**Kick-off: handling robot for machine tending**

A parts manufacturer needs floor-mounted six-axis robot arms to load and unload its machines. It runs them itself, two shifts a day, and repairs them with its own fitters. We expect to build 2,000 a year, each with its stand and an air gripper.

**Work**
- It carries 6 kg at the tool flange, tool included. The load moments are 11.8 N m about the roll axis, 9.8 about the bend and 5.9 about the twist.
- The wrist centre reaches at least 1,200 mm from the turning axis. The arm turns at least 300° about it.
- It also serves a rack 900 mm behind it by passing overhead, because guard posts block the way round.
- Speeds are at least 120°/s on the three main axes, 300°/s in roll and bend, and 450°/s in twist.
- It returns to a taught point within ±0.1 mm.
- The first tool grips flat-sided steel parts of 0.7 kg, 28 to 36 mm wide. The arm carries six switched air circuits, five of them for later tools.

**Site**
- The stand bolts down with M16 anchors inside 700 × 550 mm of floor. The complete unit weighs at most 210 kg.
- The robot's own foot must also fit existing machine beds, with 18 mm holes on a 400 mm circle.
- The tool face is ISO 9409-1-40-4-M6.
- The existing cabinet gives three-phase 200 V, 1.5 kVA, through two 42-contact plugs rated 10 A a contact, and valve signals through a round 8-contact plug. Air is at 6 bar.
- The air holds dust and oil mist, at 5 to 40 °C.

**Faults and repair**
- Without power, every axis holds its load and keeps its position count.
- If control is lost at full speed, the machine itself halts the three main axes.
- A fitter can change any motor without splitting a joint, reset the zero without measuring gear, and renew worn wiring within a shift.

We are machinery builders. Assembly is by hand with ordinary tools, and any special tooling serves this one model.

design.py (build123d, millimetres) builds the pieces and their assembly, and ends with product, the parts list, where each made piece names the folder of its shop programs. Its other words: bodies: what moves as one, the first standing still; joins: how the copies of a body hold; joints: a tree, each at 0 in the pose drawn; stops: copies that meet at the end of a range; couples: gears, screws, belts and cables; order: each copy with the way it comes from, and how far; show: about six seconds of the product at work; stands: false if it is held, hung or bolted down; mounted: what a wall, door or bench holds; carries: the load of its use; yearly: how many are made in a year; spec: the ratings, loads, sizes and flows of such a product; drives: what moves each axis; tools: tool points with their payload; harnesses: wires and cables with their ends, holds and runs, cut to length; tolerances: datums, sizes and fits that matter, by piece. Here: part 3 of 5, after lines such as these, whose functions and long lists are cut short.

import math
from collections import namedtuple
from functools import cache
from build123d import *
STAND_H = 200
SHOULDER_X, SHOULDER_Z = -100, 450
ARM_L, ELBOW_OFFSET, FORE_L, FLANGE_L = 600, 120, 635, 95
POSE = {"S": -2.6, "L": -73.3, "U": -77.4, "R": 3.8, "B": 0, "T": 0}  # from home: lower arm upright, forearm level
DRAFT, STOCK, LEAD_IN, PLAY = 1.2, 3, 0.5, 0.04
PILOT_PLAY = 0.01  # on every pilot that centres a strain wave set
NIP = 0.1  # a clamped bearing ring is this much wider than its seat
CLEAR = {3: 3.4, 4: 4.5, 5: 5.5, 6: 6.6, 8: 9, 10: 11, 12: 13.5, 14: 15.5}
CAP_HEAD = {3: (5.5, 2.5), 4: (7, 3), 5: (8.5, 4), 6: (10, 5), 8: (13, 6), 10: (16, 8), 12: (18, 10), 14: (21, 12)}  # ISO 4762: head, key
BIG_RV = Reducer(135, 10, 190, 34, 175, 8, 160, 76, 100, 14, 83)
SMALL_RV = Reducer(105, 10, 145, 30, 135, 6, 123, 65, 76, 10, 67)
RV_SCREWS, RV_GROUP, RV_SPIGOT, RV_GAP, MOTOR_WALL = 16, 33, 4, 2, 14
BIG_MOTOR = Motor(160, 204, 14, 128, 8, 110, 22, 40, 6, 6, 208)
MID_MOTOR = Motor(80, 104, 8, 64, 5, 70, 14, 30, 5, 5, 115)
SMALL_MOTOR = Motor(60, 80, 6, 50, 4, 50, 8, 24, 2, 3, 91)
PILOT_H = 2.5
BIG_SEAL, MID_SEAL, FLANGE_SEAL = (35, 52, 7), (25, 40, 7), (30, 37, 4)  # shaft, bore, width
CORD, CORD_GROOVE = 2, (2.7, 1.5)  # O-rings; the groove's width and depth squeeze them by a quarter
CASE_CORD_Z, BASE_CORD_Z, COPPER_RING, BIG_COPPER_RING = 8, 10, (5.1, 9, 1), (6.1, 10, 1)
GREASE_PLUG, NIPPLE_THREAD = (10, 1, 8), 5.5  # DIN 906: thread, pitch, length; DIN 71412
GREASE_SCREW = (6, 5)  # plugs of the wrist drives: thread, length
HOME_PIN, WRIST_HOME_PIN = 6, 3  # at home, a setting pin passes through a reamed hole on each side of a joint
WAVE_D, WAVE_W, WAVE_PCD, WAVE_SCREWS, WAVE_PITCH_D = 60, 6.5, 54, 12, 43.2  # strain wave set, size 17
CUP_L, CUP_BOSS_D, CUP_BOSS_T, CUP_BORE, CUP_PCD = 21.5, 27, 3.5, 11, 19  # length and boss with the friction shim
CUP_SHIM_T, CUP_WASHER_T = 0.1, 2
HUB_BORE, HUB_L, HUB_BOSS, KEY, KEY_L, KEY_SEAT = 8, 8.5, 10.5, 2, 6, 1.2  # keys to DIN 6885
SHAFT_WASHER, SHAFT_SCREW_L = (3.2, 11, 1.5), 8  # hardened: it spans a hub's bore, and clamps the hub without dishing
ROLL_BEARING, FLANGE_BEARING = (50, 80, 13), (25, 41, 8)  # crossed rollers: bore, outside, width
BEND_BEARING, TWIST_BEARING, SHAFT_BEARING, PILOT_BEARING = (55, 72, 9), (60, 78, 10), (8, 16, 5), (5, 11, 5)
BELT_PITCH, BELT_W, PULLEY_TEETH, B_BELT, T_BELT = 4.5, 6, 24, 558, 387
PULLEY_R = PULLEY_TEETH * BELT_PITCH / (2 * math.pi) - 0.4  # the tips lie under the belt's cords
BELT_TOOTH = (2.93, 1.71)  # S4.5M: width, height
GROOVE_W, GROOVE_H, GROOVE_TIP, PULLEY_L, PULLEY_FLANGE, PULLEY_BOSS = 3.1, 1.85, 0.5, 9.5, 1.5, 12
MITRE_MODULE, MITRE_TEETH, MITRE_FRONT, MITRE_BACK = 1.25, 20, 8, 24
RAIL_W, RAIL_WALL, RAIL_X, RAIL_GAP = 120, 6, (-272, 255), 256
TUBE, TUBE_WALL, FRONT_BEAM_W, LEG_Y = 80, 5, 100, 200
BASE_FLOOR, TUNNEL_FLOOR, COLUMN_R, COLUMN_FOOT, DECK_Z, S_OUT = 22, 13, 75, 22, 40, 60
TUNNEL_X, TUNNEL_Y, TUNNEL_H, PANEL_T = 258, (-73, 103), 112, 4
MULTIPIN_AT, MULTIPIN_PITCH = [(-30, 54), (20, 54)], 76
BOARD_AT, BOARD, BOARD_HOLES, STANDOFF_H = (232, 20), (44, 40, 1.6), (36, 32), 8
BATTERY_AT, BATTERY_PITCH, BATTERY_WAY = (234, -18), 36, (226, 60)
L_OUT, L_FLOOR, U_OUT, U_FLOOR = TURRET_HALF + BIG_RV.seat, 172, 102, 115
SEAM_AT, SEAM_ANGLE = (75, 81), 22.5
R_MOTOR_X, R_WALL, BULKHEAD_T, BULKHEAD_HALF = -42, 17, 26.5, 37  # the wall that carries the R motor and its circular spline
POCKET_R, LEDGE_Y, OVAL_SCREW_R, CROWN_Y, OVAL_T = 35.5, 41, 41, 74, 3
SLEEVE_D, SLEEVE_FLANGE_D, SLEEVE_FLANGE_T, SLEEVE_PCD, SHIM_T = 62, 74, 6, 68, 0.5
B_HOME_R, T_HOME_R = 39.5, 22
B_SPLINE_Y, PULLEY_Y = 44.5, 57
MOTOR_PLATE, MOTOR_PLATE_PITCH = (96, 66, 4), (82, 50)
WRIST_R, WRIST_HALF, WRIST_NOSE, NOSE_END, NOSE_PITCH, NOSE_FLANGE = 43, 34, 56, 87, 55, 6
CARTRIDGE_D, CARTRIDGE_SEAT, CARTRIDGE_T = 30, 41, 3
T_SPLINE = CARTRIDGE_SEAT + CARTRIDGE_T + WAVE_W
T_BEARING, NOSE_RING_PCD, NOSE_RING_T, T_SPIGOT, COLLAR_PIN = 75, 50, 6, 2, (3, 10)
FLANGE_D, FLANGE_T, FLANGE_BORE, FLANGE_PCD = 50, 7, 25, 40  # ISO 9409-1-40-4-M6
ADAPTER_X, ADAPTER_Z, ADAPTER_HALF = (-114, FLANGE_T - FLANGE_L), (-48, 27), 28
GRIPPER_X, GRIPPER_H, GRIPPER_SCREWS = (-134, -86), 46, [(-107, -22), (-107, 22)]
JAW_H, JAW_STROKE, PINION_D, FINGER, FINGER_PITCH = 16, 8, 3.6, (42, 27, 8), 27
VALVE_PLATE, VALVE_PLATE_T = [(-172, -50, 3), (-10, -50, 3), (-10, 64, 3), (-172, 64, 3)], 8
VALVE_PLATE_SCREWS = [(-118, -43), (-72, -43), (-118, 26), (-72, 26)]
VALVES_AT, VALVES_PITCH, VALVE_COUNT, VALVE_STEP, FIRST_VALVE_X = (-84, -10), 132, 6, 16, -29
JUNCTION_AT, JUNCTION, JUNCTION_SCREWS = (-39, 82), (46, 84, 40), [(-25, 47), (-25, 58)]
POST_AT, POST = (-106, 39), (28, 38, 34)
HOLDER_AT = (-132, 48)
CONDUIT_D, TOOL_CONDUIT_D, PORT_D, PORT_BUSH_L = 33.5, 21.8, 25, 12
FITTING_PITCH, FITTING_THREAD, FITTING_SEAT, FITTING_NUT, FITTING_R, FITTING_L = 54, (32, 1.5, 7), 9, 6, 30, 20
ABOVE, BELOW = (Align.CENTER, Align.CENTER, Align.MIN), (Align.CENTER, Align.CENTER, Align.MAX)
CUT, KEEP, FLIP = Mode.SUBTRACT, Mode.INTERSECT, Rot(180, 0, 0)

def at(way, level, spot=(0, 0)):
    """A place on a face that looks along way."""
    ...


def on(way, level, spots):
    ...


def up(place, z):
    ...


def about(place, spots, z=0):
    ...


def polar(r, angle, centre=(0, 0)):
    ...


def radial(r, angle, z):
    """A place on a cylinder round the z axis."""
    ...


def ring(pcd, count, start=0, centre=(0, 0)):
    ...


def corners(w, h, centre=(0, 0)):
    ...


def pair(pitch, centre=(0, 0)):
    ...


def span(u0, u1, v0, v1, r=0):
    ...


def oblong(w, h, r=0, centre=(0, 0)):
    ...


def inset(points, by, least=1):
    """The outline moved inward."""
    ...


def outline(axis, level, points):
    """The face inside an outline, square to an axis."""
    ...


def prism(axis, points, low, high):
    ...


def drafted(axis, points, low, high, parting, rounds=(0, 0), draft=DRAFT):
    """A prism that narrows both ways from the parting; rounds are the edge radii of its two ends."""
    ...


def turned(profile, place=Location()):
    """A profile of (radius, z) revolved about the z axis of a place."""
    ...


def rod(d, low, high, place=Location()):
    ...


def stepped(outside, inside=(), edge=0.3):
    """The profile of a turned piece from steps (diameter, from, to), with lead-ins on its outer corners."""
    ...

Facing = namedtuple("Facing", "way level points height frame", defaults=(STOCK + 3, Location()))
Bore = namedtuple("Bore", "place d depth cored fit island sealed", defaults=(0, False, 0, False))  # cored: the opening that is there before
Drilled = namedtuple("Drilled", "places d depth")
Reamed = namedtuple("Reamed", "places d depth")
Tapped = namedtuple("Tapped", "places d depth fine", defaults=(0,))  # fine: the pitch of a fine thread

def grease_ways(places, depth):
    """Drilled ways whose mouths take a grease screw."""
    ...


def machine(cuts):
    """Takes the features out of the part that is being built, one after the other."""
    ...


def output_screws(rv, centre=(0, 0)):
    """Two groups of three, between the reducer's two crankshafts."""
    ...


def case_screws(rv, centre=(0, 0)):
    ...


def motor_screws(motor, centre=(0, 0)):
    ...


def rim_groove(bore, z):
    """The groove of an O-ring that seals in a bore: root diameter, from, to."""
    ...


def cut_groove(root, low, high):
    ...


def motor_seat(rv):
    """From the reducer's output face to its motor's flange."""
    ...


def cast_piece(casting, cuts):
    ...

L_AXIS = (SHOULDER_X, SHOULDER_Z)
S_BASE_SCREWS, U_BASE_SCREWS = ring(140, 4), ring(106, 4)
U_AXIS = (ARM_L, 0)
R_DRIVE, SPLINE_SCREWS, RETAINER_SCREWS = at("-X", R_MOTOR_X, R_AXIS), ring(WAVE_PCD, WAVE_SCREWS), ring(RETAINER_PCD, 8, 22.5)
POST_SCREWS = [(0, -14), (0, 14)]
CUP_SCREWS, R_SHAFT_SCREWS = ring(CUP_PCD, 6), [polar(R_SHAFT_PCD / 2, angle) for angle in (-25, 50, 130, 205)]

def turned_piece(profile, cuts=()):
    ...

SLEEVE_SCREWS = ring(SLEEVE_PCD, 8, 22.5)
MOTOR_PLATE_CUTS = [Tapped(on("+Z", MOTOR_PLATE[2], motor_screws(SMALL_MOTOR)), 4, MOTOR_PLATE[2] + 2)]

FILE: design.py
def make_motor_plate():  # its slots tension the belt
    with BuildPart() as plate:
        with BuildSketch():
            RectangleRounded(*MOTOR_PLATE[:2], 4)
            Circle(SMALL_MOTOR.pilot / 2 + 0.15, mode=CUT)
            with GridLocations(*MOTOR_PLATE_PITCH, 2, 2):
                SlotOverall(7.5, CLEAR[4], mode=CUT)
        extrude(amount=MOTOR_PLATE[2])
        machine(MOTOR_PLATE_CUTS)
    return plate.part


# ================================================================ wrist; its shafts and sleeves run along z from the wrist centre
B_CUP_Y = B_SPLINE_Y - CUP_L
T_SPLINE_SCREWS = [(u, v) for u, v in SPLINE_SCREWS if abs(v) > abs(u)]  # the other six would meet the side bearings
NOSE_SCREWS = corners(NOSE_PITCH, NOSE_PITCH)
B_GREASE = [at("+X", WRIST_R - 0.5, (2 - B_CUP_Y, 0)), at("-Z", 0.5 - WRIST_R, (0, 2 - B_CUP_Y))]  # inlet and vent
MITRE_GREASE = at("+X", WRIST_R - 0.5, (8, 0))
WRIST_CUTS = [
    Facing("+Y", WRIST_HALF, span(-75, 60, -60, 60)),
    Bore(at("+Y", WRIST_HALF), TWIST_BEARING[1], TWIST_BEARING[2], cored=30, fit=True),
    Bore(at("+Y", WRIST_HALF - TWIST_BEARING[2]), 73, 1, cored=30),
    Facing("-Y", -WRIST_HALF, span(-75, 60, -60, 60)),
    Bore(at("-Y", -WRIST_HALF), BEND_BEARING[1], BEND_BEARING[2], fit=True),
    Bore(at("-Y", BEND_BEARING[2] - WRIST_HALF), 67, WRIST_HALF - BEND_BEARING[2] - B_CUP_Y),
    Bore(at("-Y", -B_CUP_Y), 67, 1, island=CUP_BOSS_D),
    Bore(at("-Y", -B_CUP_Y), PILOT_BEARING[1], 3, fit=True),
    Drilled([at("-Y", 3 - B_CUP_Y)], 9, 8),
    Tapped(on("-Y", -B_CUP_Y, CUP_SCREWS), 3, 9.5),
    Facing("-X", -WRIST_NOSE, oblong(95, 95)),
    Bore(at("-X", -WRIST_NOSE), WAVE_D, WRIST_NOSE - CARTRIDGE_SEAT, cored=22, fit=True),
    Bore(at("-X", -CARTRIDGE_SEAT), CARTRIDGE_D, 33, cored=22, fit=True),
    Tapped(on("-X", -CARTRIDGE_SEAT, T_SPLINE_SCREWS), 3, 8),
    Tapped(on("-X", -WRIST_NOSE, NOSE_SCREWS), 4, 11),
    Reamed([at("-Y", -WRIST_HALF, (B_HOME_R, 0))], WRIST_HOME_PIN, 6),
    *(Bore(at("-Y", -B_CUP_Y, polar(29, angle)), 8, 5) for angle in (0, -90)),
    *grease_ways([up(port, 0.5) for port in B_GREASE], 13),
    *grease_ways([up(MITRE_GREASE, 0.5)], 28),
]


@cache
def wrist_casting():
    half, nose = WRIST_HALF + 2, -WRIST_NOSE - STOCK
    with BuildPart() as body:
        side = [(nose, -WRIST_HALF - 0.5), (-30, -WRIST_HALF - 0.5, 6), (-14, -WRIST_R, 40), (WRIST_R, -WRIST_R, WRIST_R)]
        add(drafted("Y", side + [(x, -z, *r) for x, z, *r in side[::-1]], -half, half, 0))
    with BuildPart() as room:
        add(turned([(0, -16), (17, -16, 2), (17, 27), (35, 27), (36, 55), (0, 55)], at("+Y", 0)))
        add(turned([(0, 5), (12, 5), (12, CARTRIDGE_SEAT + STOCK), (27, CARTRIDGE_SEAT + STOCK), (27, 75), (0, 75)], at("-X", 0)))
    return body.part, room.part


def make_wrist_body():
    return cast_piece(wrist_casting(), WRIST_CUTS)


SLEEVE_TOP = LEDGE_Y + SLEEVE_FLANGE_T
SLEEVE_HOLES = Drilled(on("+Z", SLEEVE_TOP, SLEEVE_SCREWS), CLEAR[3], SLEEVE_FLANGE_T + 1)


def sleeve_steps(seat):
    return [(SLEEVE_D - PILOT_PLAY, WRIST_HALF, seat), (SLEEVE_FLANGE_D, seat, SLEEVE_TOP)]


B_SLEEVE = stepped([(BEND_BEARING[0], WRIST_HALF - BEND_BEARING[2], WRIST_HALF), *sleeve_steps(LEDGE_Y)],
                   [(46, WRIST_HALF - BEND_BEARING[2], B_SPLINE_Y), (WAVE_D, B_SPLINE_Y, SLEEVE_TOP)])
B_SLEEVE_CUTS = [SLEEVE_HOLES, Tapped(on("+Z", B_SPLINE_Y, SPLINE_SCREWS), 3, 7)]


def make_b_sleeve():
    return turned_piece(B_SLEEVE, B_SLEEVE_CUTS)


def bearing_bores(low, high):
    """A seat for a shaft bearing at each end of a bore, deep enough that the pair is never jammed."""
    outside, width = SHAFT_BEARING[1], SHAFT_BEARING[2] + 0.05
    return [(outside, low, low + width), (14, low + width, high - width), (outside, high - width, high)]


T_SLEEVE = stepped([(TWIST_BEARING[0], MITRE_BACK, WRIST_HALF), *sleeve_steps(LEDGE_Y + SHIM_T), (26, SLEEVE_TOP, PULLEY_Y)], bearing_bores(MITRE_BACK, PULLEY_Y))


def make_t_sleeve():
    return turned_piece(T_SLEEVE, [SLEEVE_HOLES])


def make_wrist_shim():  # under the T sleeve; picked from 0.2 to 0.8 thick, to leave the B bearings neither float nor crush
    with BuildPart() as shim:
        add(plain_ring(SLEEVE_D + 0.2, SLEEVE_FLANGE_D, SHIM_T))
        with Locations(SLEEVE_SCREWS):
            Hole(CLEAR[3] / 2)
    return shim.part


CAP_Y, CAP_T, OUTER_BEARING_Y = B_SPLINE_Y + WAVE_W, 3.5, PULLEY_Y - SHAFT_BEARING[2]
CAP_LIP = (PULLEY_Y + 0.2, PULLEY_Y + 1)  # it takes the cam's thrust outward, and the pilot bearing takes it inward
B_CAP = stepped([(WAVE_D + 3, CAP_Y - 0.8, CAP_Y + CAP_T), (26, CAP_Y + CAP_T, CAP_LIP[1])],
                [(WAVE_D, CAP_Y - 0.8, CAP_Y), (SHAFT_BEARING[1], CAP_Y, CAP_LIP[0]), (14, *CAP_LIP)], 0.2)
B_CAP_CUTS = [Drilled(on("+Z", CAP_Y + CAP_T, SPLINE_SCREWS), CLEAR[3], CAP_T + 1)]


def make_b_bearing_cap():
    return turned_piece(B_CAP, B_CAP_CUTS)


T_HUB = T_SPLINE - HUB_L + 1
CARTRIDGE = stepped([(CARTRIDGE_D - PILOT_PLAY, MITRE_BACK, CARTRIDGE_SEAT), (WAVE_D - 0.4, CARTRIDGE_SEAT, CARTRIDGE_SEAT + CARTRIDGE_T)],
                    [*bearing_bores(MITRE_BACK, T_HUB), (24, T_HUB, CARTRIDGE_SEAT + CARTRIDGE_T)])
CARTRIDGE_CUTS = [Drilled(on("+Z", CARTRIDGE_SEAT + CARTRIDGE_T, T_SPLINE_SCREWS), CLEAR[3], CARTRIDGE_T + 1)]


def make_t_cartridge():
    return turned_piece(CARTRIDGE, CARTRIDGE_CUTS)


Shaft = namedtuple("Shaft", "steps keys screwed")  # keys: the middles of the keyseats; screwed: the ends that take a screw
B_HUB, PULLEY_KEY, MITRE_KEY = B_SPLINE_Y - 1, PULLEY_Y + 5, MITRE_BACK - 5
B_SHAFT = Shaft([(PILOT_BEARING[0], B_CUP_Y - 3, B_CUP_Y + 2), (6.5, B_CUP_Y + 2, B_CUP_Y + 5), (10, B_CUP_Y + 5, B_HUB), (HUB_BORE, B_HUB, PULLEY_Y + PULLEY_L - 0.5)],
                [B_HUB + 4, PULLEY_KEY], ["+Z"])

T_INPUT_SHAFT = Shaft([(HUB_BORE, MITRE_FRONT + 0.5, MITRE_BACK + 5), (10, MITRE_BACK + 5, OUTER_BEARING_Y), (HUB_BORE, OUTER_BEARING_Y, PULLEY_Y + PULLEY_L - 0.5)],
                      [MITRE_KEY, PULLEY_KEY], ["+Z", "-Z"])
T_OUTPUT_SHAFT = Shaft([(HUB_BORE, MITRE_FRONT + 0.5, MITRE_BACK + 5), (10, MITRE_BACK + 5, T_HUB - 5), (HUB_BORE, T_HUB - 5, T_HUB + 8)],
                       [MITRE_KEY, T_HUB + 4], ["+Z", "-Z"])


def shaft_cuts(shaft):
    ends = {"-Z": shaft.steps[0][1], "+Z": shaft.steps[-1][2]}
    return [*(Facing("+Y", HUB_BORE / 2 - KEY_SEAT, oblong(KEY, KEY_L, KEY / 2, (0, z)), KEY_SEAT) for z in shaft.keys),
            Tapped([at(way, ends[way]) for way in shaft.screwed], 3, 7)]


def make_b_shaft():
    return turned_piece(stepped(B_SHAFT.steps), shaft_cuts(B_SHAFT))


def make_t_input_shaft():
    return turned_piece(stepped(T_INPUT_SHAFT.steps), shaft_cuts(T_INPUT_SHAFT))


def make_t_output_shaft():
    return turned_piece(stepped(T_OUTPUT_SHAFT.steps), shaft_cuts(T_OUTPUT_SHAFT))


PULLEY_RIM = PULLEY_L - PULLEY_FLANGE
PULLEY = stepped([(PULLEY_BOSS, 0, PULLEY_FLANGE), (2 * PULLEY_R, PULLEY_FLANGE, PULLEY_RIM), (38, PULLEY_RIM, PULLEY_L)], [(HUB_BORE, 0, PULLEY_L)], 0.2)
KEYWAY_TO = HUB_BORE / 2 + 1


def groove_points():
    """One side of the groove on +x: where the tip's radius leaves the rim, its centre, where it meets the groove's arc."""
    middle, reach, apart = Vector(PULLEY_R - GROOVE_H + GROOVE_W / 2, 0), PULLEY_R - GROOVE_TIP, GROOVE_W / 2 + GROOVE_TIP
    x = (reach ** 2 - apart ** 2 + middle.X ** 2) / (2 * middle.X)
    tip = Vector(x, math.sqrt(reach ** 2 - x ** 2))
    return tip * (PULLEY_R / reach), tip, tip + (middle - tip) * (GROOVE_TIP / apart), middle


def make_pulley():
    rim, _, flank, _ = groove_points()
    with BuildSketch() as groove:
        with BuildLine():
            Line((PULLEY_R + 2, 0), rim)
            RadiusArc(rim, flank, GROOVE_TIP)
            RadiusArc(flank, (PULLEY_R - GROOVE_H, 0), -GROOVE_W / 2)
            mirror(about=Plane.XZ)
        make_face()
    with BuildPart() as pulley:
        add(turned(PULLEY))
        with BuildSketch():
            with PolarLocations(0, PULLEY_TEETH):
                add(groove.sketch)
        extrude(amount=PULLEY_RIM, dir=(0, 0, 1), mode=CUT)
        add(prism("Z", span(-KEY / 2, KEY / 2, 0, KEYWAY_TO), -1, PULLEY_L + 1), mode=CUT)
    return pulley.part


NOSE_SQUARE = oblong(2 * WRIST_HALF, 2 * WRIST_HALF, 6)
NOSE_RING_SCREWS = ring(NOSE_RING_PCD, 8, 22.5)
NOSE = stepped([(WAVE_D - PILOT_PLAY, WRIST_NOSE - 2, WRIST_NOSE), (94, WRIST_NOSE, WRIST_NOSE + NOSE_FLANGE), (2 * WRIST_HALF - 1, WRIST_NOSE + NOSE_FLANGE, NOSE_END)],
               [(56, WRIST_NOSE - 2, T_BEARING + NIP), (FLANGE_BEARING[1], T_BEARING + NIP, NOSE_END - FLANGE_SEAL[2]),
                (FLANGE_SEAL[1], NOSE_END - FLANGE_SEAL[2], NOSE_END)], LEAD_IN)
T_GREASE = [radial(WRIST_HALF - 0.5, angle, WRIST_NOSE + NOSE_FLANGE + 4) for angle in (0, 90)]  # inlet and vent
NOSE_CUTS = [Drilled(on("-Z", WRIST_NOSE, NOSE_SCREWS), CLEAR[4], NOSE_FLANGE + 1), Tapped(on("-Z", T_BEARING + NIP, NOSE_RING_SCREWS), 3, 7),
             Tapped(T_GREASE, GREASE_SCREW[0], 8), Reamed([at("+Z", NOSE_END, (-T_HOME_R, 0))], WRIST_HOME_PIN, 2.5)]


def make_wrist_nose():
    with BuildPart() as nose:
        add(turned(NOSE))
        add(prism("Z", NOSE_SQUARE, 0, FLANGE_L), mode=KEEP)
        machine(NOSE_CUTS)
    return nose.part


NOSE_RING_Z = T_BEARING - NOSE_RING_T
NOSE_RING = stepped([(55.8, NOSE_RING_Z, T_BEARING)], [(44.5, NOSE_RING_Z, T_BEARING - 2.4), (36, T_BEARING - 2.4, T_BEARING)], 0.2)  # it reaches back over the cup
NOSE_RING_CUTS = [Drilled(on("-Z", NOSE_RING_Z, NOSE_RING_SCREWS), 3.2, NOSE_RING_T + 1)]


def make_nose_ring():
    return turned_piece(NOSE_RING, NOSE_RING_CUTS)


T_CUP, T_JOURNAL = T_SPLINE + CUP_L, T_BEARING + T_SPIGOT + NIP
COLLAR_PINS = ring(CUP_PCD - 1, 3, 30)  # they carry the 33 N m peak from collar to flange, at 175 MPa in shear
T_COLLAR = stepped([(CUP_BORE - PILOT_PLAY, T_CUP - 3, T_CUP), (29, T_CUP, T_BEARING), (FLANGE_BEARING[0], T_BEARING, T_BEARING + T_SPIGOT)])
T_COLLAR_CUTS = [Drilled(on("-Z", T_CUP, CUP_SCREWS), CLEAR[3], T_JOURNAL - T_CUP + 0.4), Reamed(on("-Z", T_CUP, COLLAR_PINS), COLLAR_PIN[0], T_JOURNAL - T_CUP + 0.4)]


def make_t_collar():
    return turned_piece(T_COLLAR, T_COLLAR_CUTS)


FLANGE_SCREWS, FLANGE_PIN = ring(FLANGE_PCD, 4, 45), (FLANGE_PCD / 2, 0)
TOOL_FLANGE = stepped([(FLANGE_BEARING[0], T_JOURNAL, T_BEARING + FLANGE_BEARING[2]), (FLANGE_SEAL[0], T_BEARING + FLANGE_BEARING[2], FLANGE_L - FLANGE_T),
                       (FLANGE_D - PLAY, FLANGE_L - FLANGE_T, FLANGE_L)], edge=LEAD_IN)
TOOL_FLANGE_CUTS = [
    Bore(at("+Z", FLANGE_L), FLANGE_BORE, 4, fit=True),
    Tapped(on("+Z", FLANGE_L, FLANGE_SCREWS), 6, FLANGE_T + 2),
    Reamed([at("+Z", FLANGE_L, FLANGE_PIN)], 6, 6),  # the pin stops where the reamer ends
    Tapped(on("-Z", T_JOURNAL, CUP_SCREWS), 3, 7),
    Reamed(on("-Z", T_JOURNAL, COLLAR_PINS), COLLAR_PIN[0], 5.5),
    Reamed([at("+Z", FLANGE_L, (-T_HOME_R, 0))], WRIST_HOME_PIN, FLANGE_T + 0.5),
]


def make_tool_flange():
    return turned_piece(TOOL_FLANGE, TOOL_FLANGE_CUTS)


# ================================================================ tooling
ADAPTER, TOOL_HOLDER_AT, TOOL_HOLDER_TURN = span(-ADAPTER_HALF, ADAPTER_HALF, *ADAPTER_Z, 1), (0, -10), 145
ADAPTER_CUTS = [
    Bore(at("+X", ADAPTER_X[1]), FLANGE_D, FLANGE_T, fit=True),
    Drilled(on("+X", -FLANGE_L, FLANGE_SCREWS), CLEAR[6], 20),
    Reamed([at("+X", -FLANGE_L, FLANGE_PIN)], 6, 6.5),
    Tapped([at("-X", ADAPTER_X[0], TOOL_HOLDER_AT)], 5, 10),
    *(Bore(at("+Z", ADAPTER_Z[1], spot), 9, 5) for spot in GRIPPER_SCREWS),
    Drilled(on("+Z", ADAPTER_Z[1] - 5, GRIPPER_SCREWS), CLEAR[4], 36),
    Drilled(on("-Z", ADAPTER_Z[0], GRIPPER_SCREWS), CLEAR[4], 36),
]


def make_gripper_adapter():
    with BuildPart() as adapter:
        add(prism("X", ADAPTER, *ADAPTER_X))
        machine(ADAPTER_CUTS)
    return adapter.part


FINGER_CUTS = [*(Bore(at("+Z", FINGER[2], spot), 9, 4) for spot in pair(FINGER_PITCH)), Drilled(on("+Z", FINGER[2] - 4, pair(FINGER_PITCH)), CLEAR[4], 5)]


def make_finger():
    with BuildPart() as finger:
        with BuildSketch():
            RectangleRounded(*FINGER[:2], 1)
        extrude(amount=FINGER[2])
        machine(FINGER_CUTS)
    return finger.part


VALVES_SCREWS = pair(VALVES_PITCH, VALVES_AT)
VALVE_PLATE_CUTS = [Tapped(on("+Z", VALVE_PLATE_T, [*VALVES_SCREWS, HOLDER_AT]), 5, VALVE_PLATE_T + 2),
                    Drilled(on("+Z", VALVE_PLATE_T, VALVE_PLATE_SCREWS), CLEAR[5], VALVE_PLATE_T + 1),
                    Drilled(on("+Z", VALVE_PLATE_T, JUNCTION_SCREWS), CLEAR[4], VALVE_PLATE_T + 1)]


def make_valve_plate():
    with BuildPart() as plate:
        add(prism("Z", VALVE_PLATE, 0, VALVE_PLATE_T))
        machine(VALVE_PLATE_CUTS)
    return plate.part


POST_FACE, POST_BORE_Z = span(-POST[1] / 2, POST[1] / 2, 0, POST[2], 1), 19
POST_CUTS = [Bore(at("+X", POST[0] / 2, (0, POST_BORE_Z)), TOOL_CONDUIT_D, POST[0] + 1), Drilled(on("+Z", POST[2], POST_SCREWS), CLEAR[4], POST[2] + 0.5)]


def make_conduit_post():
    with BuildPart() as post:
        add(prism("X", POST_FACE, -POST[0] / 2, POST[0] / 2))
        machine(POST_CUTS)
    return post.part


# ================================================================ bought parts
def hexagon(across, low, high, place=Location()):
    return prism("Z", ring(across / math.cos(math.radians(30)), 6), low, high).moved(place)


def plain_ring(bore, outside, width):
    with BuildPart() as piece:
        Cylinder(outside / 2, width, align=ABOVE)
        Hole(bore / 2)
    return piece.part


def cap_screw(d, length):
    head, key = CAP_HEAD[d]
    with BuildPart() as screw:
        add(turned([(0, -length), (0.4 * d, -length), (d / 2, 0.1 * d - length), (d / 2, 0), (head / 2, 0), (head / 2, 0.9 * d), (head / 2 - 0.1 * d, d), (0, d)]))
        add(hexagon(key, 0.45 * d, d), mode=CUT)
    return screw.part


def make_saddle_screw():
    """ISO 7380: its low head stays under the saddle's tunnel."""
    with BuildPart() as screw:
        add(turned([(0, -10), (1.9, -10), (2.5, -9.4), (2.5, 0), (4.75, 0), (4.75, 0.4), (3.7, 2.1, 3), (1.9, 2.75), (0, 2.75)]))
        add(hexagon(3, 0.7, 2.75), mode=CUT)
    return screw.part


def make_shaft_screw():
    """ISO 7380, set with medium thread locker: its low head runs clear of the side cover."""
    with BuildPart() as screw:
        add(turned([(0, -SHAFT_SCREW_L), (1.15, -SHAFT_SCREW_L), (1.5, 0.35 - SHAFT_SCREW_L), (1.5, 0), (2.85, 0), (2.85, 0.25), (2.2, 1.25, 1.8), (1.15, 1.65), (0, 1.65)]))
        add(hexagon(2, 0.45, 1.65), mode=CUT)
    return screw.part


def make_jack_bolt():
    with BuildPart() as bolt:
        Cylinder(6, 80, align=BELOW)
        add(hexagon(18, 0, 7.5))
    return bolt.part


def panel_nut(d, across):
    with BuildPart() as nut:
        add(hexagon(across, 0, 4))
        Hole(d / 2)
    return nut.part


def dowel(d, length):
    return turned_piece(stepped([(d, 0, length)], edge=0.6))


def screw_plug(d, length):
    with BuildPart() as plug:
        Cylinder(d / 2, length, align=BELOW)
        add(hexagon(d / 2, -length / 2, 0), mode=CUT)
    return plug.part


def make_grease_nipple():
    r = GREASE_PLUG[0] / 2
    with BuildPart() as nipple:
        add([turned([(0, -NIPPLE_THREAD), (r - 0.6, -NIPPLE_THREAD), (r, 0.6 - NIPPLE_THREAD), (r, 0), (0, 0)]), hexagon(11, 0, 3, Rot(0, 0, 30))])
        add(turned([(0, 3), (3, 3), (2.45, 4.4), (2.45, 5.8), (3.25, 6.8), (3.25, 7.9), (1.6, 10.5), (0, 10.5)]))
        add([rod(2.5, -NIPPLE_THREAD, 3), rod(2, 10, 10.5)], mode=CUT)
        with Locations((0, 0, 9.6)):
            Sphere(0.9)  # the ball that closes it
    return nipple.part


def make_key():
    with BuildPart() as key:
        add(prism("Y", oblong(KEY, KEY_L, KEY / 2), HUB_BORE / 2 - KEY_SEAT, HUB_BORE / 2 - KEY_SEAT + KEY))
    return key.part


def make_standoff():
    with BuildPart() as standoff:
        add(hexagon(5.5, 0, STANDOFF_H))
        Cylinder(1.5, 6, align=BELOW)
        add(rod(3, 2, STANDOFF_H), mode=CUT)
    return standoff.part


def make_eye_bolt():
    with BuildPart() as bolt:
        add(turned([(0, -18), (5, -18), (5, 0), (10, 0), (10, 3.6), (3, 7), (0, 7)]))
        with Locations(Location((0, 0, 21), (90, 0, 0))):
            Torus(16.5, 4)
    return bolt.part


def make_hole_plug():
    """Its bead is 0.6 larger than the hole."""
    return turned_piece([(0, -7), (9.5, -7), (10.3, -4), (10, -3.5), (10, 1), (13, 1), (13, 4, 1.5), (0, 4)])


def blanking_plug(d):
    return turned_piece(stepped([(d, -13, 0), (d + 2, 0, 2)]))


def o_ring(bore):
    with BuildPart() as cord:
        Torus((bore + CORD) / 2, CORD / 2)
    return cord.part


def lip_seal(shaft, bore, width):
    shape = [(0.9, 0), (1, 0.1), (1, 0.9), (0.9, 1), (0.75, 1), (0.72, 0.28), (0.36, 0.28), (0.34, 0.9), (0.2, 0.95), (0, 0.75), (0, 0.68), (0.2, 0.28), (0.2, 0)]
    return turned_piece([((shaft + u * (bore - shaft)) / 2, v * width) for u, v in shape])


def bearing_ring(bearing, outer):
    """One ring of a bearing; the balls or rollers are a ridge on the inner ring."""
    bore, outside, width = bearing
    pitch, gap, middle, roller = (bore + outside) / 4, (outside - bore) / 14, width / 2, width / 4
    if outer:
        r = pitch + gap
        return turned_piece([(r, 0), (outside / 2, 0, 0.3), (outside / 2, width, 0.3), (r, width), (r, middle + roller), (r + gap, middle), (r, middle - roller)])
    r = pitch - gap
    return turned_piece([(bore / 2, 0, 0.3), (r, 0), (r, middle - roller), (pitch + gap - 0.03, middle - roller), (pitch + 2 * gap - 0.03, middle),
                         (pitch + gap - 0.03, middle + roller), (r, middle + roller), (r, width), (bore / 2, width, 0.3)])


def main_bearings(rv, r):
    """The line between case and carrier, over the two angular-contact ball rows."""
    return [(r + rise, z + step) for z in (rv.nose + 8, rv.length - 8) for rise, step in ((0, -4), (4, 0), (0, 4))]


def reducer_case(rv):
    bore = rv.out_d / 2 + 0.05
    with BuildPart() as case:
        add(turned([(bore, rv.nose), (rv.flange_d / 2, rv.nose, 1), (rv.flange_d / 2, rv.seat), (rv.body_d / 2 - PLAY / 2, rv.seat), (rv.body_d / 2 - PLAY / 2, rv.length, 1),
                    (bore, rv.length), *main_bearings(rv, bore)[::-1]]))
        cut_groove(*rim_groove(rv.body_d, rv.seat + CASE_CORD_Z))
        with Locations(case_screws(rv)):
            Hole(CLEAR[rv.screw] / 2)
    return case.part


def pinion_d(rv):
    return round(rv.out_d / 7)


def crank_pitch(rv):
    return round(0.36 * rv.out_d + pinion_d(rv) / 2)


def face_track(rv, out):
    """The oval round the carrier's openings that its O-ring lies in; the output screws stay outside it."""
    width = rv.ring - 2 * crank_pitch(rv) / math.pi + 2 * out
    return oblong(crank_pitch(rv) + width, width, width / 2)


def face_ring(rv):
    track = outline("Z", 0, face_track(rv, CORD / 2)).outer_wire()
    with BuildPart() as cord:
        with BuildSketch(Plane(track @ 0, z_dir=track % 0)):
            Circle(CORD / 2)
        sweep(path=track)
    return cord.part


def reducer_carrier(rv, seal):
    """Output flange and posts, with the two spur wheels, crankshafts and cycloid discs that ride in them."""
    r, pinion, middle = rv.out_d / 2 - PLAY / 2, pinion_d(rv) / 2 + 0.3, (rv.length + rv.nose) / 2
    wheel = crank_pitch(rv) / 2 - pinion
    cranks = [Pos(spot) for spot in pair(crank_pitch(rv))]
    with BuildPart() as carrier:
        add(turned([(0, 0), (r, 0, 0.5), *main_bearings(rv, r), (r, rv.length), (0, rv.length)]))
        add(prism("Z", face_track(rv, CORD_GROOVE[0]), -1, CORD_GROOVE[1]) - prism("Z", face_track(rv, 0), -2, CORD), mode=CUT)
        add([turned(oblong(16, 1, 0, (r, middle + z))) for z in (-11, 0, 11)], mode=CUT)
        Hole(seal[0] / 2 + 1.5)
        add([rod(2 * wheel + 3, 0, 22, crank) for crank in cranks], mode=CUT)
        add([turned(stepped([(14, 6, 12), (2 * wheel, 12, 20), (14, 20, 24)]), crank) for crank in cranks])
        add([rod(rv.out_screw, 0, 24, Pos(spot)) for spot in output_screws(rv)], mode=CUT)
    return carrier.part


def gear_tip(rv):
    return round(motor_seat(rv) - 12, -1)


def shaft_key(motor, low, high, play=0):
    return prism("Z", span(-motor.key / 2, motor.key / 2, 0, motor.shaft / 2 + 0.4 * motor.key + play), low, high)


def input_gear(rv, motor, seal):
    """It is clamped on the shaft's end, and stands clear of the shaft's shoulder."""
    with BuildPart() as gear:
        add(turned(stepped([(seal[0], 4.5, motor.shaft_l + 6), (pinion_d(rv), motor.shaft_l + 6, gear_tip(rv))],
                           [(motor.shaft, 4.5, motor.shaft_l), (CLEAR[motor.end_screw], motor.shaft_l, gear_tip(rv))], 0.3)))
        add(shaft_key(motor, 3, motor.shaft_l, 0.2), mode=CUT)
    return gear.part


def rotor_profile(motor, gap):
    """Journals, magnet drum, brake disc and encoder disc; with a gap, the room they turn in."""
    r, length = motor.shaft / 2 + 1 + gap / 20, motor.length
    drums = [(0.9, 0.87, 0.2), (0.7, 0.66, 0.3), (0.55, 0.15, 0.27)]
    steps = [p for a, b, size in drums for p in ((r, -a * length - gap / 10), (size * motor.side + gap, -a * length - gap / 10),
                                                 (size * motor.side + gap, gap / 10 - b * length), (r, gap / 10 - b * length))]
    return [(0, -0.93 * length - gap), (r, -0.93 * length - gap), *steps, (r, PILOT_H + 0.5), (0, PILOT_H + 0.5)]


def motor_rotor(motor):
    seat = motor.shaft_l - 8 if motor is SMALL_MOTOR else 4
    with BuildPart() as rotor:
        add(turned(rotor_profile(motor, 0)))
        add(turned(stepped([(motor.shaft + 2, 0, seat), (motor.shaft, seat, motor.shaft_l)], edge=0.2)))
        add(shaft_key(motor, seat + 1, motor.shaft_l - 1))
        add(rod(motor.end_screw, motor.shaft_l - 13, motor.shaft_l), mode=CUT)
    return rotor.part


def brake_room(motor):
    return rod(0.66 * motor.side, -0.78 * motor.length, -0.7 * motor.length - 0.05)


def encoder_room(motor):
    return rod(0.47 * motor.side, -0.97 * motor.length, -0.83 * motor.length)


def motor_brake(motor):
    """The magnet with its coil groove; springs press its armature on the rotor's disc."""
    with BuildPart() as brake:
        add(brake_room(motor))
        add(turned(span(0.2 * motor.side, 0.27 * motor.side, -0.8 * motor.length, -0.73 * motor.length)), mode=CUT)
        Hole(motor.shaft / 2 + 3, motor.length)
    return brake.part


def motor_encoder(motor):
    """The read head and its housing, round the rotor's code disc."""
    with BuildPart() as encoder:
        add(encoder_room(motor))
        add(turned(rotor_profile(motor, 0.8)), mode=CUT)
    return encoder.part


def motor_front(motor):
    """Gives the stator that is being built its flange, its pilot, and room for rotor, brake and encoder."""
    add(prism("Z", oblong(motor.side, motor.side), -motor.flange, 0) & rod(motor.corner, -motor.flange, 0))
    add(turned(stepped([(motor.pilot - PILOT_PLAY, -1, PILOT_H)])))
    add([rod(CLEAR[motor.screw], -motor.flange, 0, Pos(spot)) for spot in motor_screws(motor)], mode=CUT)
    for room in (turned(rotor_profile(motor, 0.5)), brake_room(motor), encoder_room(motor)):
        add(room, mode=CUT)


def notched(side, land, r=0):
    """A square with its corners cut back for the flange screws."""
    a, b = side / 2, land / 2
    quarter = [(a, b), (b + 0.45 * (a - b), b), (b, b + 0.45 * (a - b)), (b, a)]
    return [(u * c - v * s, u * s + v * c, r) for c, s in ((1, 0), (0, 1), (-1, 0), (0, -1)) for u, v in quarter]


def wire_socket(place, w, h, depth):
    add(prism("Z", oblong(w + 3, h + 3, 0.5), -depth - 4, 0).moved(place))
    add(prism("Z", oblong(w + 0.3, h + 0.3), -depth - 0.2, 1).moved(place), mode=CUT)


SMALL_SOCKETS = {"power": at("+X", 32, (-9, -18)), "encoder": at("+X", 32, (8, -18))}
MID_SOCKETS = {"power": at("+X", 45, (0, -40)), "encoder": at("+X", 45, (0, -62))}
BIG_SOCKETS = {"power": at("+Y", 80, (-10, -165)), "encoder": at("+X", 76, (0, -187))}
SOCKET_D, SOCKET_L = 22, 10


def make_small_motor():
    with BuildPart() as stator:
        add(prism("Z", notched(SMALL_MOTOR.side, 36, 1), -62, -1))
        add(turned([(0, -SMALL_MOTOR.length), (24, -SMALL_MOTOR.length, 3), (24, -60), (0, -60)]))
        wire_socket(SMALL_SOCKETS["power"], 9.9, 6.9, 6)
        wire_socket(SMALL_SOCKETS["encoder"], 12.9, 6.9, 6)
        motor_front(SMALL_MOTOR)
    return stator.part


def make_mid_motor():
    with BuildPart() as stator:
        add(prism("Z", notched(MID_MOTOR.side, 48, 1.5), -74, -1))
        add(turned([(0, -MID_MOTOR.length), (39, -MID_MOTOR.length, 4), (40.5, -72), (0, -72)]))
        wire_socket(MID_SOCKETS["power"], 13.8, 9.6, 9)
        wire_socket(MID_SOCKETS["encoder"], 12.9, 6.9, 6)
        motor_front(MID_MOTOR)
    return stator.part


def make_big_motor():
    end = -BIG_MOTOR.length
    with BuildPart() as stator:
        add(prism("Z", notched(BIG_MOTOR.side, 94, 2), -132, -1))
        add(turned([(0, end), (40, end, 3), (45, -168), (58, -164, 4), (66, -150, 8), (74, -131), (0, -131)], Rot(0, 0, 45)))
        add(prism("Z", oblong(86, 86, 12), -178, -160))
        fin = prism("Y", [(50, -131), (78, -131), (74, -152, 6), (50, -158)], -1.5, 1.5)
        add([fin.moved(Rot(0, 0, angle) * Pos(0, 9 * k, 0)) for angle in (180, 270) for k in range(-3, 4)] + [fin.moved(Rot(0, 0, 90) * Pos(0, -9 * k, 0)) for k in (2, 3, 4)])
        rib = prism("Y", [(36, -177), (47, -177), (43, end + 6, 2), (36, end + 4)], -1.2, 1.2)
        add([rib.moved(Rot(0, 0, angle)) for angle in range(42, 320, 12)])
        add(prism("Z", span(20, 65, -18, 18, 3), end + 1, -150))
        add(prism("Z", span(-31, 11, 40, 69, 3), -179, -131))
        add([rod(SOCKET_D, -20, 0, place) for place in BIG_SOCKETS.values()])
        add(turned(stepped([(9, -23, 0)], [(4, -23, 0)]), at("+X", 83, (-15, -143))))  # spacer for a cable clip
        for spot in (*corners(76, 140), (70, -38)):  # bosses, with the heads of the tie screws
            add(turned(stepped([(8.5, -142, -138), (12, -138, -131)]), Pos(spot)))
            add(hexagon(4, -142, -139, Pos(spot)), mode=CUT)
        motor_front(BIG_MOTOR)
    return stator.part


def make_circular_spline():
    with BuildPart() as spline:
        add(turned(stepped([(WAVE_D - PILOT_PLAY, 0, WAVE_W)], [(WAVE_PITCH_D + 0.1, 0, WAVE_W)])))
        with Locations(SPLINE_SCREWS):
            Hole(1.75)
    return spline.part


def make_flexspline():
    r, boss, low = WAVE_PITCH_D / 2 - 0.15, CUP_BOSS_D / 2, CUP_SHIM_T - CUP_L
    with BuildPart() as cup:
        add(turned([(CUP_BORE / 2, low), (boss, low), (boss, low + 0.3), (r - 0.3, low + 0.3, 2.5), (r - 0.3, -0.5), (r, 0), (r, WAVE_W - 0.5), (r - 0.8, WAVE_W - 0.5),
                    (r - 0.8, low + 0.8, 2), (boss, low + 0.8), (boss, CUP_BOSS_T - CUP_L), (CUP_BORE / 2, CUP_BOSS_T - CUP_L)]))
        with Locations(CUP_SCREWS):
            Hole(1.75)
    return cup.part


def keyway():
    add(prism("Z", span(-KEY / 2, KEY / 2, 0, KEYWAY_TO), -5, 30), mode=CUT)


def make_wave_generator():
    with BuildPart() as cam:
        add(turned(stepped([(HUB_BOSS, -1, 0.3), (WAVE_PITCH_D - 2.1, 0.3, WAVE_W - 0.8), (HUB_BOSS, WAVE_W - 0.8, HUB_L - 1)], [(HUB_BORE, -1, HUB_L - 1)], 0.15)))
        add([turned(oblong(3, 2, 0, (17.5, z))) for z in (0, WAVE_W - 0.5)], mode=CUT)
        keyway()
    return cam.part


def make_mitre_gear():
    m, r, toe = MITRE_MODULE, MITRE_MODULE * MITRE_TEETH / 2, 0.7

    def heel(height):
        return r + height * m * math.sqrt(0.5), r - height * m * math.sqrt(0.5)

    flank = [(0.88, -1.4), (0.88, -0.8), (0.72, 0), (0.54, 0.5), (0.3, 1)]  # half the tooth's thickness and its height, in modules
    section = [Vector(heel(h)[0], side * w * m, heel(h)[1]) for side in (1, -1) for w, h in flank[::side]]
    tooth = Solid.make_loft([Wire.make_polygon([p * scale for p in section]) for scale in (toe, 1)], ruled=True)
    root = heel(-1.25)
    with BuildPart() as gear:
        add(turned([(HUB_BORE / 2, MITRE_FRONT), (MITRE_FRONT * root[0] / root[1], MITRE_FRONT), (root[0] * 1.02, root[1] * 1.02), (9, 16.5), (9, MITRE_BACK - 0.7),
                    (HUB_BOSS / 2, MITRE_BACK - 0.7), (HUB_BOSS / 2, MITRE_BACK), (HUB_BORE / 2, MITRE_BACK)]))
        with PolarLocations(0, MITRE_TEETH):
            add(tooth)
        keyway()
    return gear.part


def timing_belt(length):
    run = (length - PULLEY_TEETH * BELT_PITCH) / 2
    half, pitches = PULLEY_TEETH // 2, round(run / BELT_PITCH)
    width, height = BELT_TOOTH
    r = PULLEY_R - height + width / 2
    teeth = [(k * BELT_PITCH, side * r) for k in range(1, pitches) for side in (-1, 1)]
    teeth += [polar(r, start + 180 * k / half, (x, 0)) for x, start in ((0, 90), (run, -90)) for k in range(half + 1)]
    with BuildPart() as belt:
        with BuildSketch():
            with Locations((run / 2, 0)):
                SlotCenterToCenter(run, 2 * PULLEY_R + 2.8)
                SlotCenterToCenter(run, 2 * PULLEY_R, mode=CUT)
            with Locations(teeth):
                Circle(width / 2)
        extrude(amount=BELT_W)
    return belt.part


def make_multipin_socket():
    with BuildPart() as socket:
        add(prism("Z", oblong(28, MULTIPIN_PITCH + 11, 9), 0, 4))
        add(prism("Z", oblong(28, 66, 4), 3, 24))
        add(prism("Z", oblong(23, 61, 2), 8, 25), mode=CUT)
        add(prism("Z", oblong(21, 57, 2), -18, 1))
        add([prism("Z", oblong(13, 6.5, 0, (0, 9 * k - 22.5)), 7, 21) for k in range(6)])
        add([rod(4, -18, 18, at("+X", 0, (0, 14)))])
        with GridLocations(0, MULTIPIN_PITCH, 1, 2):
            Hole(CLEAR[3] / 2)
    return socket.part


def make_round_socket():
    return turned_piece([(0, -14), (SOCKET_D / 2, -14), (SOCKET_D / 2, 0), (14, 0), (14, 3), (SOCKET_D / 2, 3), (SOCKET_D / 2, 14), (9, 14), (9, 6), (0, 6)])


def make_socket_cap():
    return turned_piece([(0, 0), (SOCKET_D / 2, 0), (SOCKET_D / 2, -SOCKET_L), (13.5, -SOCKET_L), (13.5, 3, 1.5), (0, 3)])


def make_air_bulkhead():
    with BuildPart() as union:
        add(turned(stepped([(12, -12, 1), (11, 1, 20), (13, 20, 28)])))
        add(hexagon(16, 0, 8))
        Hole(3)
    return union.part


PLUG_RISE, PLUG_REACH, USER_PLUG_REACH = 26, 66, 96


def angle_plug(reach):
    """A round plug that screws on its socket and leads the cable off along +x."""
    with BuildPart() as plug:
        add(turned(stepped([(29, -SOCKET_L, 2), (26, 2, 6), (29, 6, 10), (25, 10, 12.5)], edge=0.6)))
        add(Solid.revolve(Face(Wire.make_circle(12, Plane.XY.offset(12))), 90, Axis((14, 0, 12), (0, 1, 0))))
        add(turned(stepped([(25, 13.5, 34), (29, 34, 42), (22, 42, 47), (27, 47, 52), (17, 52, reach)], edge=0.6), at("+X", 0, (0, PLUG_RISE))))
        add(rod(SOCKET_D, -SOCKET_L, 0), mode=CUT)
    return plug.part


def fitting_mouth(bend):
    """Where the bend of an elbow ends, and its socket for the conduit begins."""
    return Pos(FITTING_R, 0, FITTING_NUT) * Rot(0, bend, 0) * Pos(-FITTING_R, 0, 0)


def conduit_fitting(bend):
    """An elbow that leads off toward +x. Its threaded nipple turns by itself, and clamps the elbow where it is set."""
    d, _, length = FITTING_THREAD
    with BuildPart() as fitting:
        with BuildSketch(Plane.XY.offset(FITTING_NUT)):
            Circle(d / 2)
            Circle(PORT_D / 2, mode=CUT)
        revolve(axis=Axis((FITTING_R, 0, FITTING_NUT), (0, 1, 0)), revolution_arc=bend)
        add(hexagon(36, 0, FITTING_NUT) + rod(d, -length, 0) - rod(PORT_D, -length, FITTING_NUT))
        add(turned(stepped([(39, 0, FITTING_L)], [(PORT_D, 0, 4), (CONDUIT_D, 4, FITTING_L)], 0.6), fitting_mouth(bend)))
    return fitting.part


def fitting_flange(plan, holes):
    """The threaded seat of an elbow; its bush lines the port."""
    d, _, length = FITTING_THREAD
    with BuildPart() as flange:
        add([prism("Z", plan, 0, 4), turned(stepped([(PORT_D - 0.3, -PORT_BUSH_L, 1), (39, 1, FITTING_SEAT)], edge=0.4))])
        add([rod(PORT_D - 2.5, -PORT_BUSH_L, FITTING_SEAT), rod(d, FITTING_SEAT - length - 0.3, FITTING_SEAT)], mode=CUT)
        with Locations(holes):
            Hole(CLEAR[4] / 2)
    return flange.part


SADDLE_H, SADDLE_FLOOR, SADDLE_POCKET, SADDLE_BRIDGE = 10, 3, 10, 8
TOOL_EYE, REAR_EYE = Pos(0, 0, 24) * Rot(0, 80, 0), Pos(0, 0, 30) * Rot(0, 80, 0)


def conduit_holder(eye):
    """A ring for the tool conduit on a threaded stem."""
    with BuildPart() as holder:
        add([rod(5, -7, 1), hexagon(13, 0, eye.position.Z - 11), rod(29, -8, 8, eye)])
        add(rod(TOOL_CONDUIT_D, -20, 20, eye), mode=CUT)
    return holder.part


def make_tie_saddle():
    with BuildPart() as saddle:
        add(prism("Z", oblong(22, 16, 2), 0, SADDLE_H))
        add(rod(SADDLE_POCKET, SADDLE_FLOOR, SADDLE_H), mode=CUT)
        add(prism("X", span(-3, 3, 6, 8), -12, 12), mode=CUT)
        Hole(CLEAR[5] / 2)
    return saddle.part


BATTERY_H = 54


def make_battery():
    with BuildPart() as pack:
        add(prism("Z", oblong(BATTERY_PITCH + 8, 22, 3), 0, 2))
        add(prism("Z", oblong(29, 29, 7), 1, BATTERY_H))
        with Locations(pair(BATTERY_PITCH)):
            Hole(CLEAR[3] / 2)
    return pack.part


def make_bumper():
    with BuildPart() as bumper:
        add(prism("Z", oblong(32, 18, 3), 0, 7))
        with Locations([(u, v, 7) for u, v in pair(12)]):
            CounterBoreHole(CLEAR[4] / 2, 4, 3)
    return bumper.part


def block_buffer(size):
    with BuildPart() as buffer:
        add(prism("Z", oblong(size.length, size.width, 1.5), 0, size.height))
        with Locations((0, 0, size.height)):
            CounterBoreHole(CLEAR[size.screw] / 2, CAP_HEAD[size.screw][0] / 2 + 0.5, size.height - size.floor)
    return buffer.part


GRIPPER_MID, GRIPPER_Z = sum(GRIPPER_X) / 2, ADAPTER_Z[0] - GRIPPER_H
GRIPPER_PORTS = on("-X", GRIPPER_X[0] - 10, [(-10, -62), (10, -62)])
FINGER_Z, PINION = GRIPPER_Z - JAW_H - FINGER[1] / 2, Pos(GRIPPER_MID, 0, GRIPPER_Z)


def jaw_slide(play):
    half = [(8 + play, -1), (8 + play, 3 - play), (13 + play, 3 - play), (13 + play, 9 + play)]
    return [(GRIPPER_MID + side * u, GRIPPER_Z + v) for side in (1, -1) for u, v in half[::side]]


def sunk_heads(places, d, depth):
    """The heads of a bought unit's own screws, in their counterbores."""
    head, key = CAP_HEAD[d]
    add([rod(head, -depth, -0.3, place) for place in places])
    add([hexagon(key, -2.5, 0, place) for place in places], mode=CUT)


def make_gripper_body():
    with BuildPart() as body:
        add(prism("Z", span(*GRIPPER_X, -ADAPTER_HALF, ADAPTER_HALF, 2), GRIPPER_Z, ADAPTER_Z[0]))
        add([prism("Y", jaw_slide(0.04), *sorted((side * (10 - JAW_STROKE), side * 25))) for side in (-1, 1)], mode=CUT)
        add(prism("Y", span(GRIPPER_MID - 6.2, GRIPPER_MID + 6.2, GRIPPER_Z + 3.8, GRIPPER_Z + 8.2), -5, 5), mode=CUT)
        add(rod(PINION_D + PLAY, 1.45, 10.55, PINION), mode=CUT)
        add([rod(d, -3, 0, at(way, side * ADAPTER_HALF, spot)) for way, side in (("-Y", -1), ("+Y", 1))
             for d, spot in zip((9, 12, 9, 12), corners(25, 18, (GRIPPER_MID, GRIPPER_Z + 27)))], mode=CUT)
        for way, side in (("-Y", -1), ("+Y", 1)):
            sunk_heads(on(way, side * ADAPTER_HALF, corners(25, 18, (GRIPPER_MID, GRIPPER_Z + 27))[1::2]), 6, 3)
        add([turned(stepped([(9, -11, 0)], [(4, -11, 0)]), port) for port in GRIPPER_PORTS])
        add([rod(4, -12, 0, place) for place in on("+Z", ADAPTER_Z[0], GRIPPER_SCREWS)], mode=CUT)
    return body.part


def make_gripper_pinion():
    with BuildPart() as pinion:
        add(rod(PINION_D, 1.5, 10.5))
    return pinion.part


def make_gripper_jaw():
    with BuildPart() as jaw:
        add(prism("Y", jaw_slide(0), 10, 25))
        add(prism("Y", span(GRIPPER_MID + PINION_D / 2 + 0.1, GRIPPER_MID + 6, GRIPPER_Z + 4, GRIPPER_Z + 8), -4, 11))  # rack
        add(prism("Y", oblong(45, JAW_H - 0.2, 1, (GRIPPER_MID, GRIPPER_Z - JAW_H / 2 - 0.1)), 10, ADAPTER_HALF))
        add(prism("Y", oblong(38, 20, 1, (GRIPPER_MID, FINGER_Z + 5)), 12, ADAPTER_HALF - FINGER[2]))
        add(prism("Y", span(GRIPPER_MID - 6.2, GRIPPER_MID - 0.6, GRIPPER_Z + 3.8, GRIPPER_Z + 8.2), 9, 22), mode=CUT)
        add([rod(4, 0, 30, place) for place in on("+Y", 0, pair(FINGER_PITCH, (GRIPPER_MID, FINGER_Z)))], mode=CUT)
        seats = on("+Y", ADAPTER_HALF, pair(FINGER_PITCH, (GRIPPER_MID, GRIPPER_Z - JAW_H / 2)))
        add([rod(7, -6, 0, place) for place in seats], mode=CUT)
        sunk_heads(seats, 3, 6)
    return jaw.part


MANIFOLD = (VALVES_PITCH - 12, 54, 34)
GALLERIES = [(0, 26), (-15, 15), (15, 15)]  # supply and two exhausts, open at both ends of the manifold
SUPPLY_PORT, *EXHAUST_PORTS = on("+X", MANIFOLD[0] / 2, GALLERIES)

PLUGGED_PORTS = on("-X", -MANIFOLD[0] / 2, GALLERIES)
VALVE, PILOT_Y, PILOT_TOP, COIL_Y, COIL_Z, PUSH_IN_H = (VALVE_STEP - 1, 52, 19), (-37, -25), 42, -61, (21, 37), 18
# The first valve works the gripper, and is turned round; the station before it is blanked.
STATIONS = [Pos(FIRST_VALVE_X + VALVE_STEP * k, 0, MANIFOLD[2]) * Rot(0, 0, 180 * (k == 0)) for k in range(VALVE_COUNT)]
WORK_PORTS, COIL_LEAD = on("+Z", VALVE[2], [(0, -6), (0, 10)]), at("-Z", COIL_Z[0] - 4, (0, COIL_Y + 5))
PUSH_INS = [station * port for station in STATIONS for port in WORK_PORTS]
VALVE_PORTS, SPARE_PORTS = ([up(seat, PUSH_IN_H) for seat in seats] for seats in (PUSH_INS[:2], PUSH_INS[2:]))


def make_valve_island():
    """A ribbed extrusion on two end feet, with a blanking plate and six valves with their push-in ports."""
    length, width, height = MANIFOLD
    blank_x, valve = FIRST_VALVE_X - VALVE_STEP, valve_body() + valve_coil()
    with BuildPart() as island:
        add(prism("X", span(-width / 2, width / 2, 0, height, 1), -length / 2, length / 2))
        add([prism("X", oblong(depth, groove, 1, (side * width / 2, z)), -length, length) for side in (-1, 1) for depth, groove, z in ((6, 7, 8), (4, 3, 20), (4, 3, 27))], mode=CUT)
        add(prism("Z", oblong(VALVES_PITCH + 12, 44, 3), 0, 5))
        add(prism("Z", oblong(*VALVE[:2], 2, (blank_x, 0)), height, height + 11))
        seats = on("+Z", height + 11, [(blank_x, -17), (blank_x, 17)])
        add([rod(6.5, -3, 0, seat) for seat in seats], mode=CUT)
        sunk_heads(seats, 3, 3)
        add([rod(10, -9, 0, port) for port in (SUPPLY_PORT, *EXHAUST_PORTS, *PLUGGED_PORTS)], mode=CUT)
        add([rod(CLEAR[5], 0, 5, Pos(spot)) for spot in pair(VALVES_PITCH)], mode=CUT)
        add([valve.moved(station) for station in STATIONS])
    return island.part


def valve_body():
    """The spool's housing with its end cap, screws and two work ports."""
    (width, length, height), fitting = VALVE, push_in_fitting()
    with BuildPart() as valve:
        add(prism("X", span(PILOT_Y[1], length / 2 - 4, 0, height), -width / 2, width / 2))
        add(prism("Y", span(1 - width / 2, width / 2 - 1, 1, height - 1.5, 2), 0, length / 2 + 3))
        seats = on("+Z", height, [(-3, -18), (3, 17)])
        add([rod(6, -3, 0, seat) for seat in seats], mode=CUT)
        sunk_heads(seats, 3, 3)
        add([fitting.moved(port) for port in WORK_PORTS])
    return valve.part


def valve_coil():
    """The pilot stage with its hand override, and the solenoid that stands out from it."""
    (back, front), (low, high), half = PILOT_Y, COIL_Z, VALVE[0] / 2
    with BuildPart() as coil:
        add(prism("X", [(back + 3, 0), (front, 0), (front, PILOT_TOP), (back - 3, PILOT_TOP), (back - 3, low + 2), (back, low + 2), (back, 8), (back + 3, 8)], -half, half))
        add(prism("Y", span(0.4 - half, half - 0.4, low, high, 2), COIL_Y, back + 1))
        add([rod(5.5, -5, 0, COIL_LEAD), rod(5, -1, 1.5, at("+Z", PILOT_TOP, (0, back + 4)))])
        add([rod(3.5, -1, 1, place) for place in on("-Y", back, pair(9, (0, 13)))])
    return coil.part


def push_in_fitting():
    with BuildPart() as fitting:
        add([turned(stepped([(8.5, 0, PUSH_IN_H - 3), (6, PUSH_IN_H - 3, PUSH_IN_H - 1.5), (9, PUSH_IN_H - 1.5, PUSH_IN_H)])), hexagon(9, 0, 6)])
        add([rod(4, PUSH_IN_H - 14, PUSH_IN_H), rod(2.5, 0, PUSH_IN_H)], mode=CUT)
    return fitting.part


def make_port_plug():
    with BuildPart() as plug:
        add(turned(stepped([(10, -7, 0), (14, 0, 4)], edge=0.6)))
        add(hexagon(5, 0, 4), mode=CUT)
    return plug.part


def make_silencer():
    return turned_piece(stepped([(10, -7, 0), (16, 0, 22)], edge=1))


COUPLER_REACH, COUPLER_RISE = 42, 31
COUPLER_STEM = Pos(-COUPLER_REACH, 0, COUPLER_RISE) * Rot(-90 - SEAM_ANGLE, 0, 0)


def make_air_coupler():
    with BuildPart() as coupler:
        add([turned(stepped([(10, -8, COUPLER_RISE - 7), (13, COUPLER_RISE - 7, COUPLER_RISE + 7)], edge=0.8)), hexagon(14, 0, 7)])
        add([rod(10, -COUPLER_REACH, 0, at("+X", 0, (0, COUPLER_RISE))), hexagon(12, 10 - COUPLER_REACH, 22 - COUPLER_REACH, at("+X", 0, (0, COUPLER_RISE)))])
        add(turned(stepped([(13, -22, -6), (17, -6, 6), (13, 6, 26), (8, 26, 38), (10, 38, 48)], edge=0.8), COUPLER_STEM))
    return coupler.part


JUNCTION_GLANDS = [at("+X", JUNCTION[0] / 2 + 16, (14, 16)), at("-X", -JUNCTION[0] / 2 - 16, (-28, 20))]


def make_junction_box():
    with BuildPart() as box:
        add(drafted("Z", oblong(*JUNCTION[:2], 5), 0, JUNCTION[2], JUNCTION[2] - 12, (0, 2)))
        add([turned(stepped([(15, -18, -11), (12, -11, -8), (14, -8, 0)], edge=0.8), gland) for gland in JUNCTION_GLANDS])
        seam = JUNCTION[2] - 8
        add(prism("Z", oblong(60, 100), seam, seam + 0.6) - prism("Z", inset(oblong(*JUNCTION[:2], 5), 0.8), 0, JUNCTION[2]), mode=CUT)
        for spot in corners(JUNCTION[0] - 12, JUNCTION[1] - 12):  # the lid's sunk screws
            lid_screw = at("+Z", JUNCTION[2], spot)
            add([rod(6, -1.5, 0, lid_screw), prism("Z", oblong(4.5, 1), -2.5, 0).moved(lid_screw)], mode=CUT)
        add([rod(4, 0, 10, Pos(x - JUNCTION_AT[0], y - JUNCTION_AT[1], 0)) for x, y in JUNCTION_SCREWS], mode=CUT)
    return box.part


# ================================================================ where everything stands
BASE = Pos(0, 0, STAND_H)
TURRET = BASE * Rot(0, 0, POSE["S"])
ARM = TURRET * Pos(SHOULDER_X, 0, SHOULDER_Z) * Rot(0, -90 - POSE["L"], 0)
ELBOW = ARM * Pos(ARM_L, 0, 0) * Rot(0, 90 + POSE["U"], 0)
FORE = ELBOW * Pos(0, 0, ELBOW_OFFSET) * Rot(POSE["R"], 0, 0)
WRIST = FORE * Pos(-FORE_L, 0, 0) * Rot(0, POSE["B"], 0)
TOOL = WRIST * Rot(POSE["T"], 0, 0)

LEG_X = (RAIL_X[0] + TUBE / 2, RAIL_X[1] - TUBE / 2)
FEET = [Pos(x, y, 0) * Rot(0, 0, 180 * (x < 0)) for x in LEG_X for y in (-LEG_Y, LEG_Y)]
PANEL = BASE * at("+X", TUNNEL_X)
BOARD_PLACE, BATTERY_PLACE = BASE * at("+Z", TUNNEL_H + STANDOFF_H, BOARD_AT), BASE * at("+Z", TUNNEL_H, BATTERY_AT)

# The main drives: z runs from the reducer's output face toward its motor.
S_CASE, S_CARRIER = TURRET * at("+Z", S_OUT), BASE * at("+Z", S_OUT)
L_CASE, L_CARRIER = TURRET * at("-Y", L_OUT, L_AXIS), ARM * at("-Y", L_OUT)
U_CASE, U_CARRIER = ELBOW * at("-Y", U_OUT), ARM * at("-Y", U_OUT, U_AXIS)
S_PLATE, U_PLATE = up(S_CASE, BIG_RV.length + RV_GAP), up(U_CASE, SMALL_RV.length + RV_GAP)
S_MOTOR = up(S_CASE, motor_seat(BIG_RV)) * Rot(0, 0, -90) * FLIP
L_MOTOR = up(L_CASE, motor_seat(BIG_RV)) * FLIP
U_MOTOR = up(U_CASE, motor_seat(SMALL_RV)) * Rot(0, 0, 90) * FLIP
FACE_CORD_Z = CORD_GROOVE[1] - CORD / 2
BASE_SEATS = [*about(S_PLATE * FLIP, S_BASE_SCREWS, -6), *about(U_PLATE * FLIP, U_BASE_SCREWS, -6)]
GEAR_TIPS = {"S": up(S_MOTOR, gear_tip(BIG_RV)), "L": up(L_MOTOR, gear_tip(BIG_RV)), "U": up(U_MOTOR, gear_tip(SMALL_RV))}
L_PLUGS = {"power": L_MOTOR * BIG_SOCKETS["power"], "encoder": L_MOTOR * BIG_SOCKETS["encoder"] * Rot(0, 0, 35)}

# The wrist drives: each axis as the link before it and the link after it carry it.
R_FIXED, R_MOVED = ELBOW * R_DRIVE, FORE * at("-X", R_MOTOR_X)
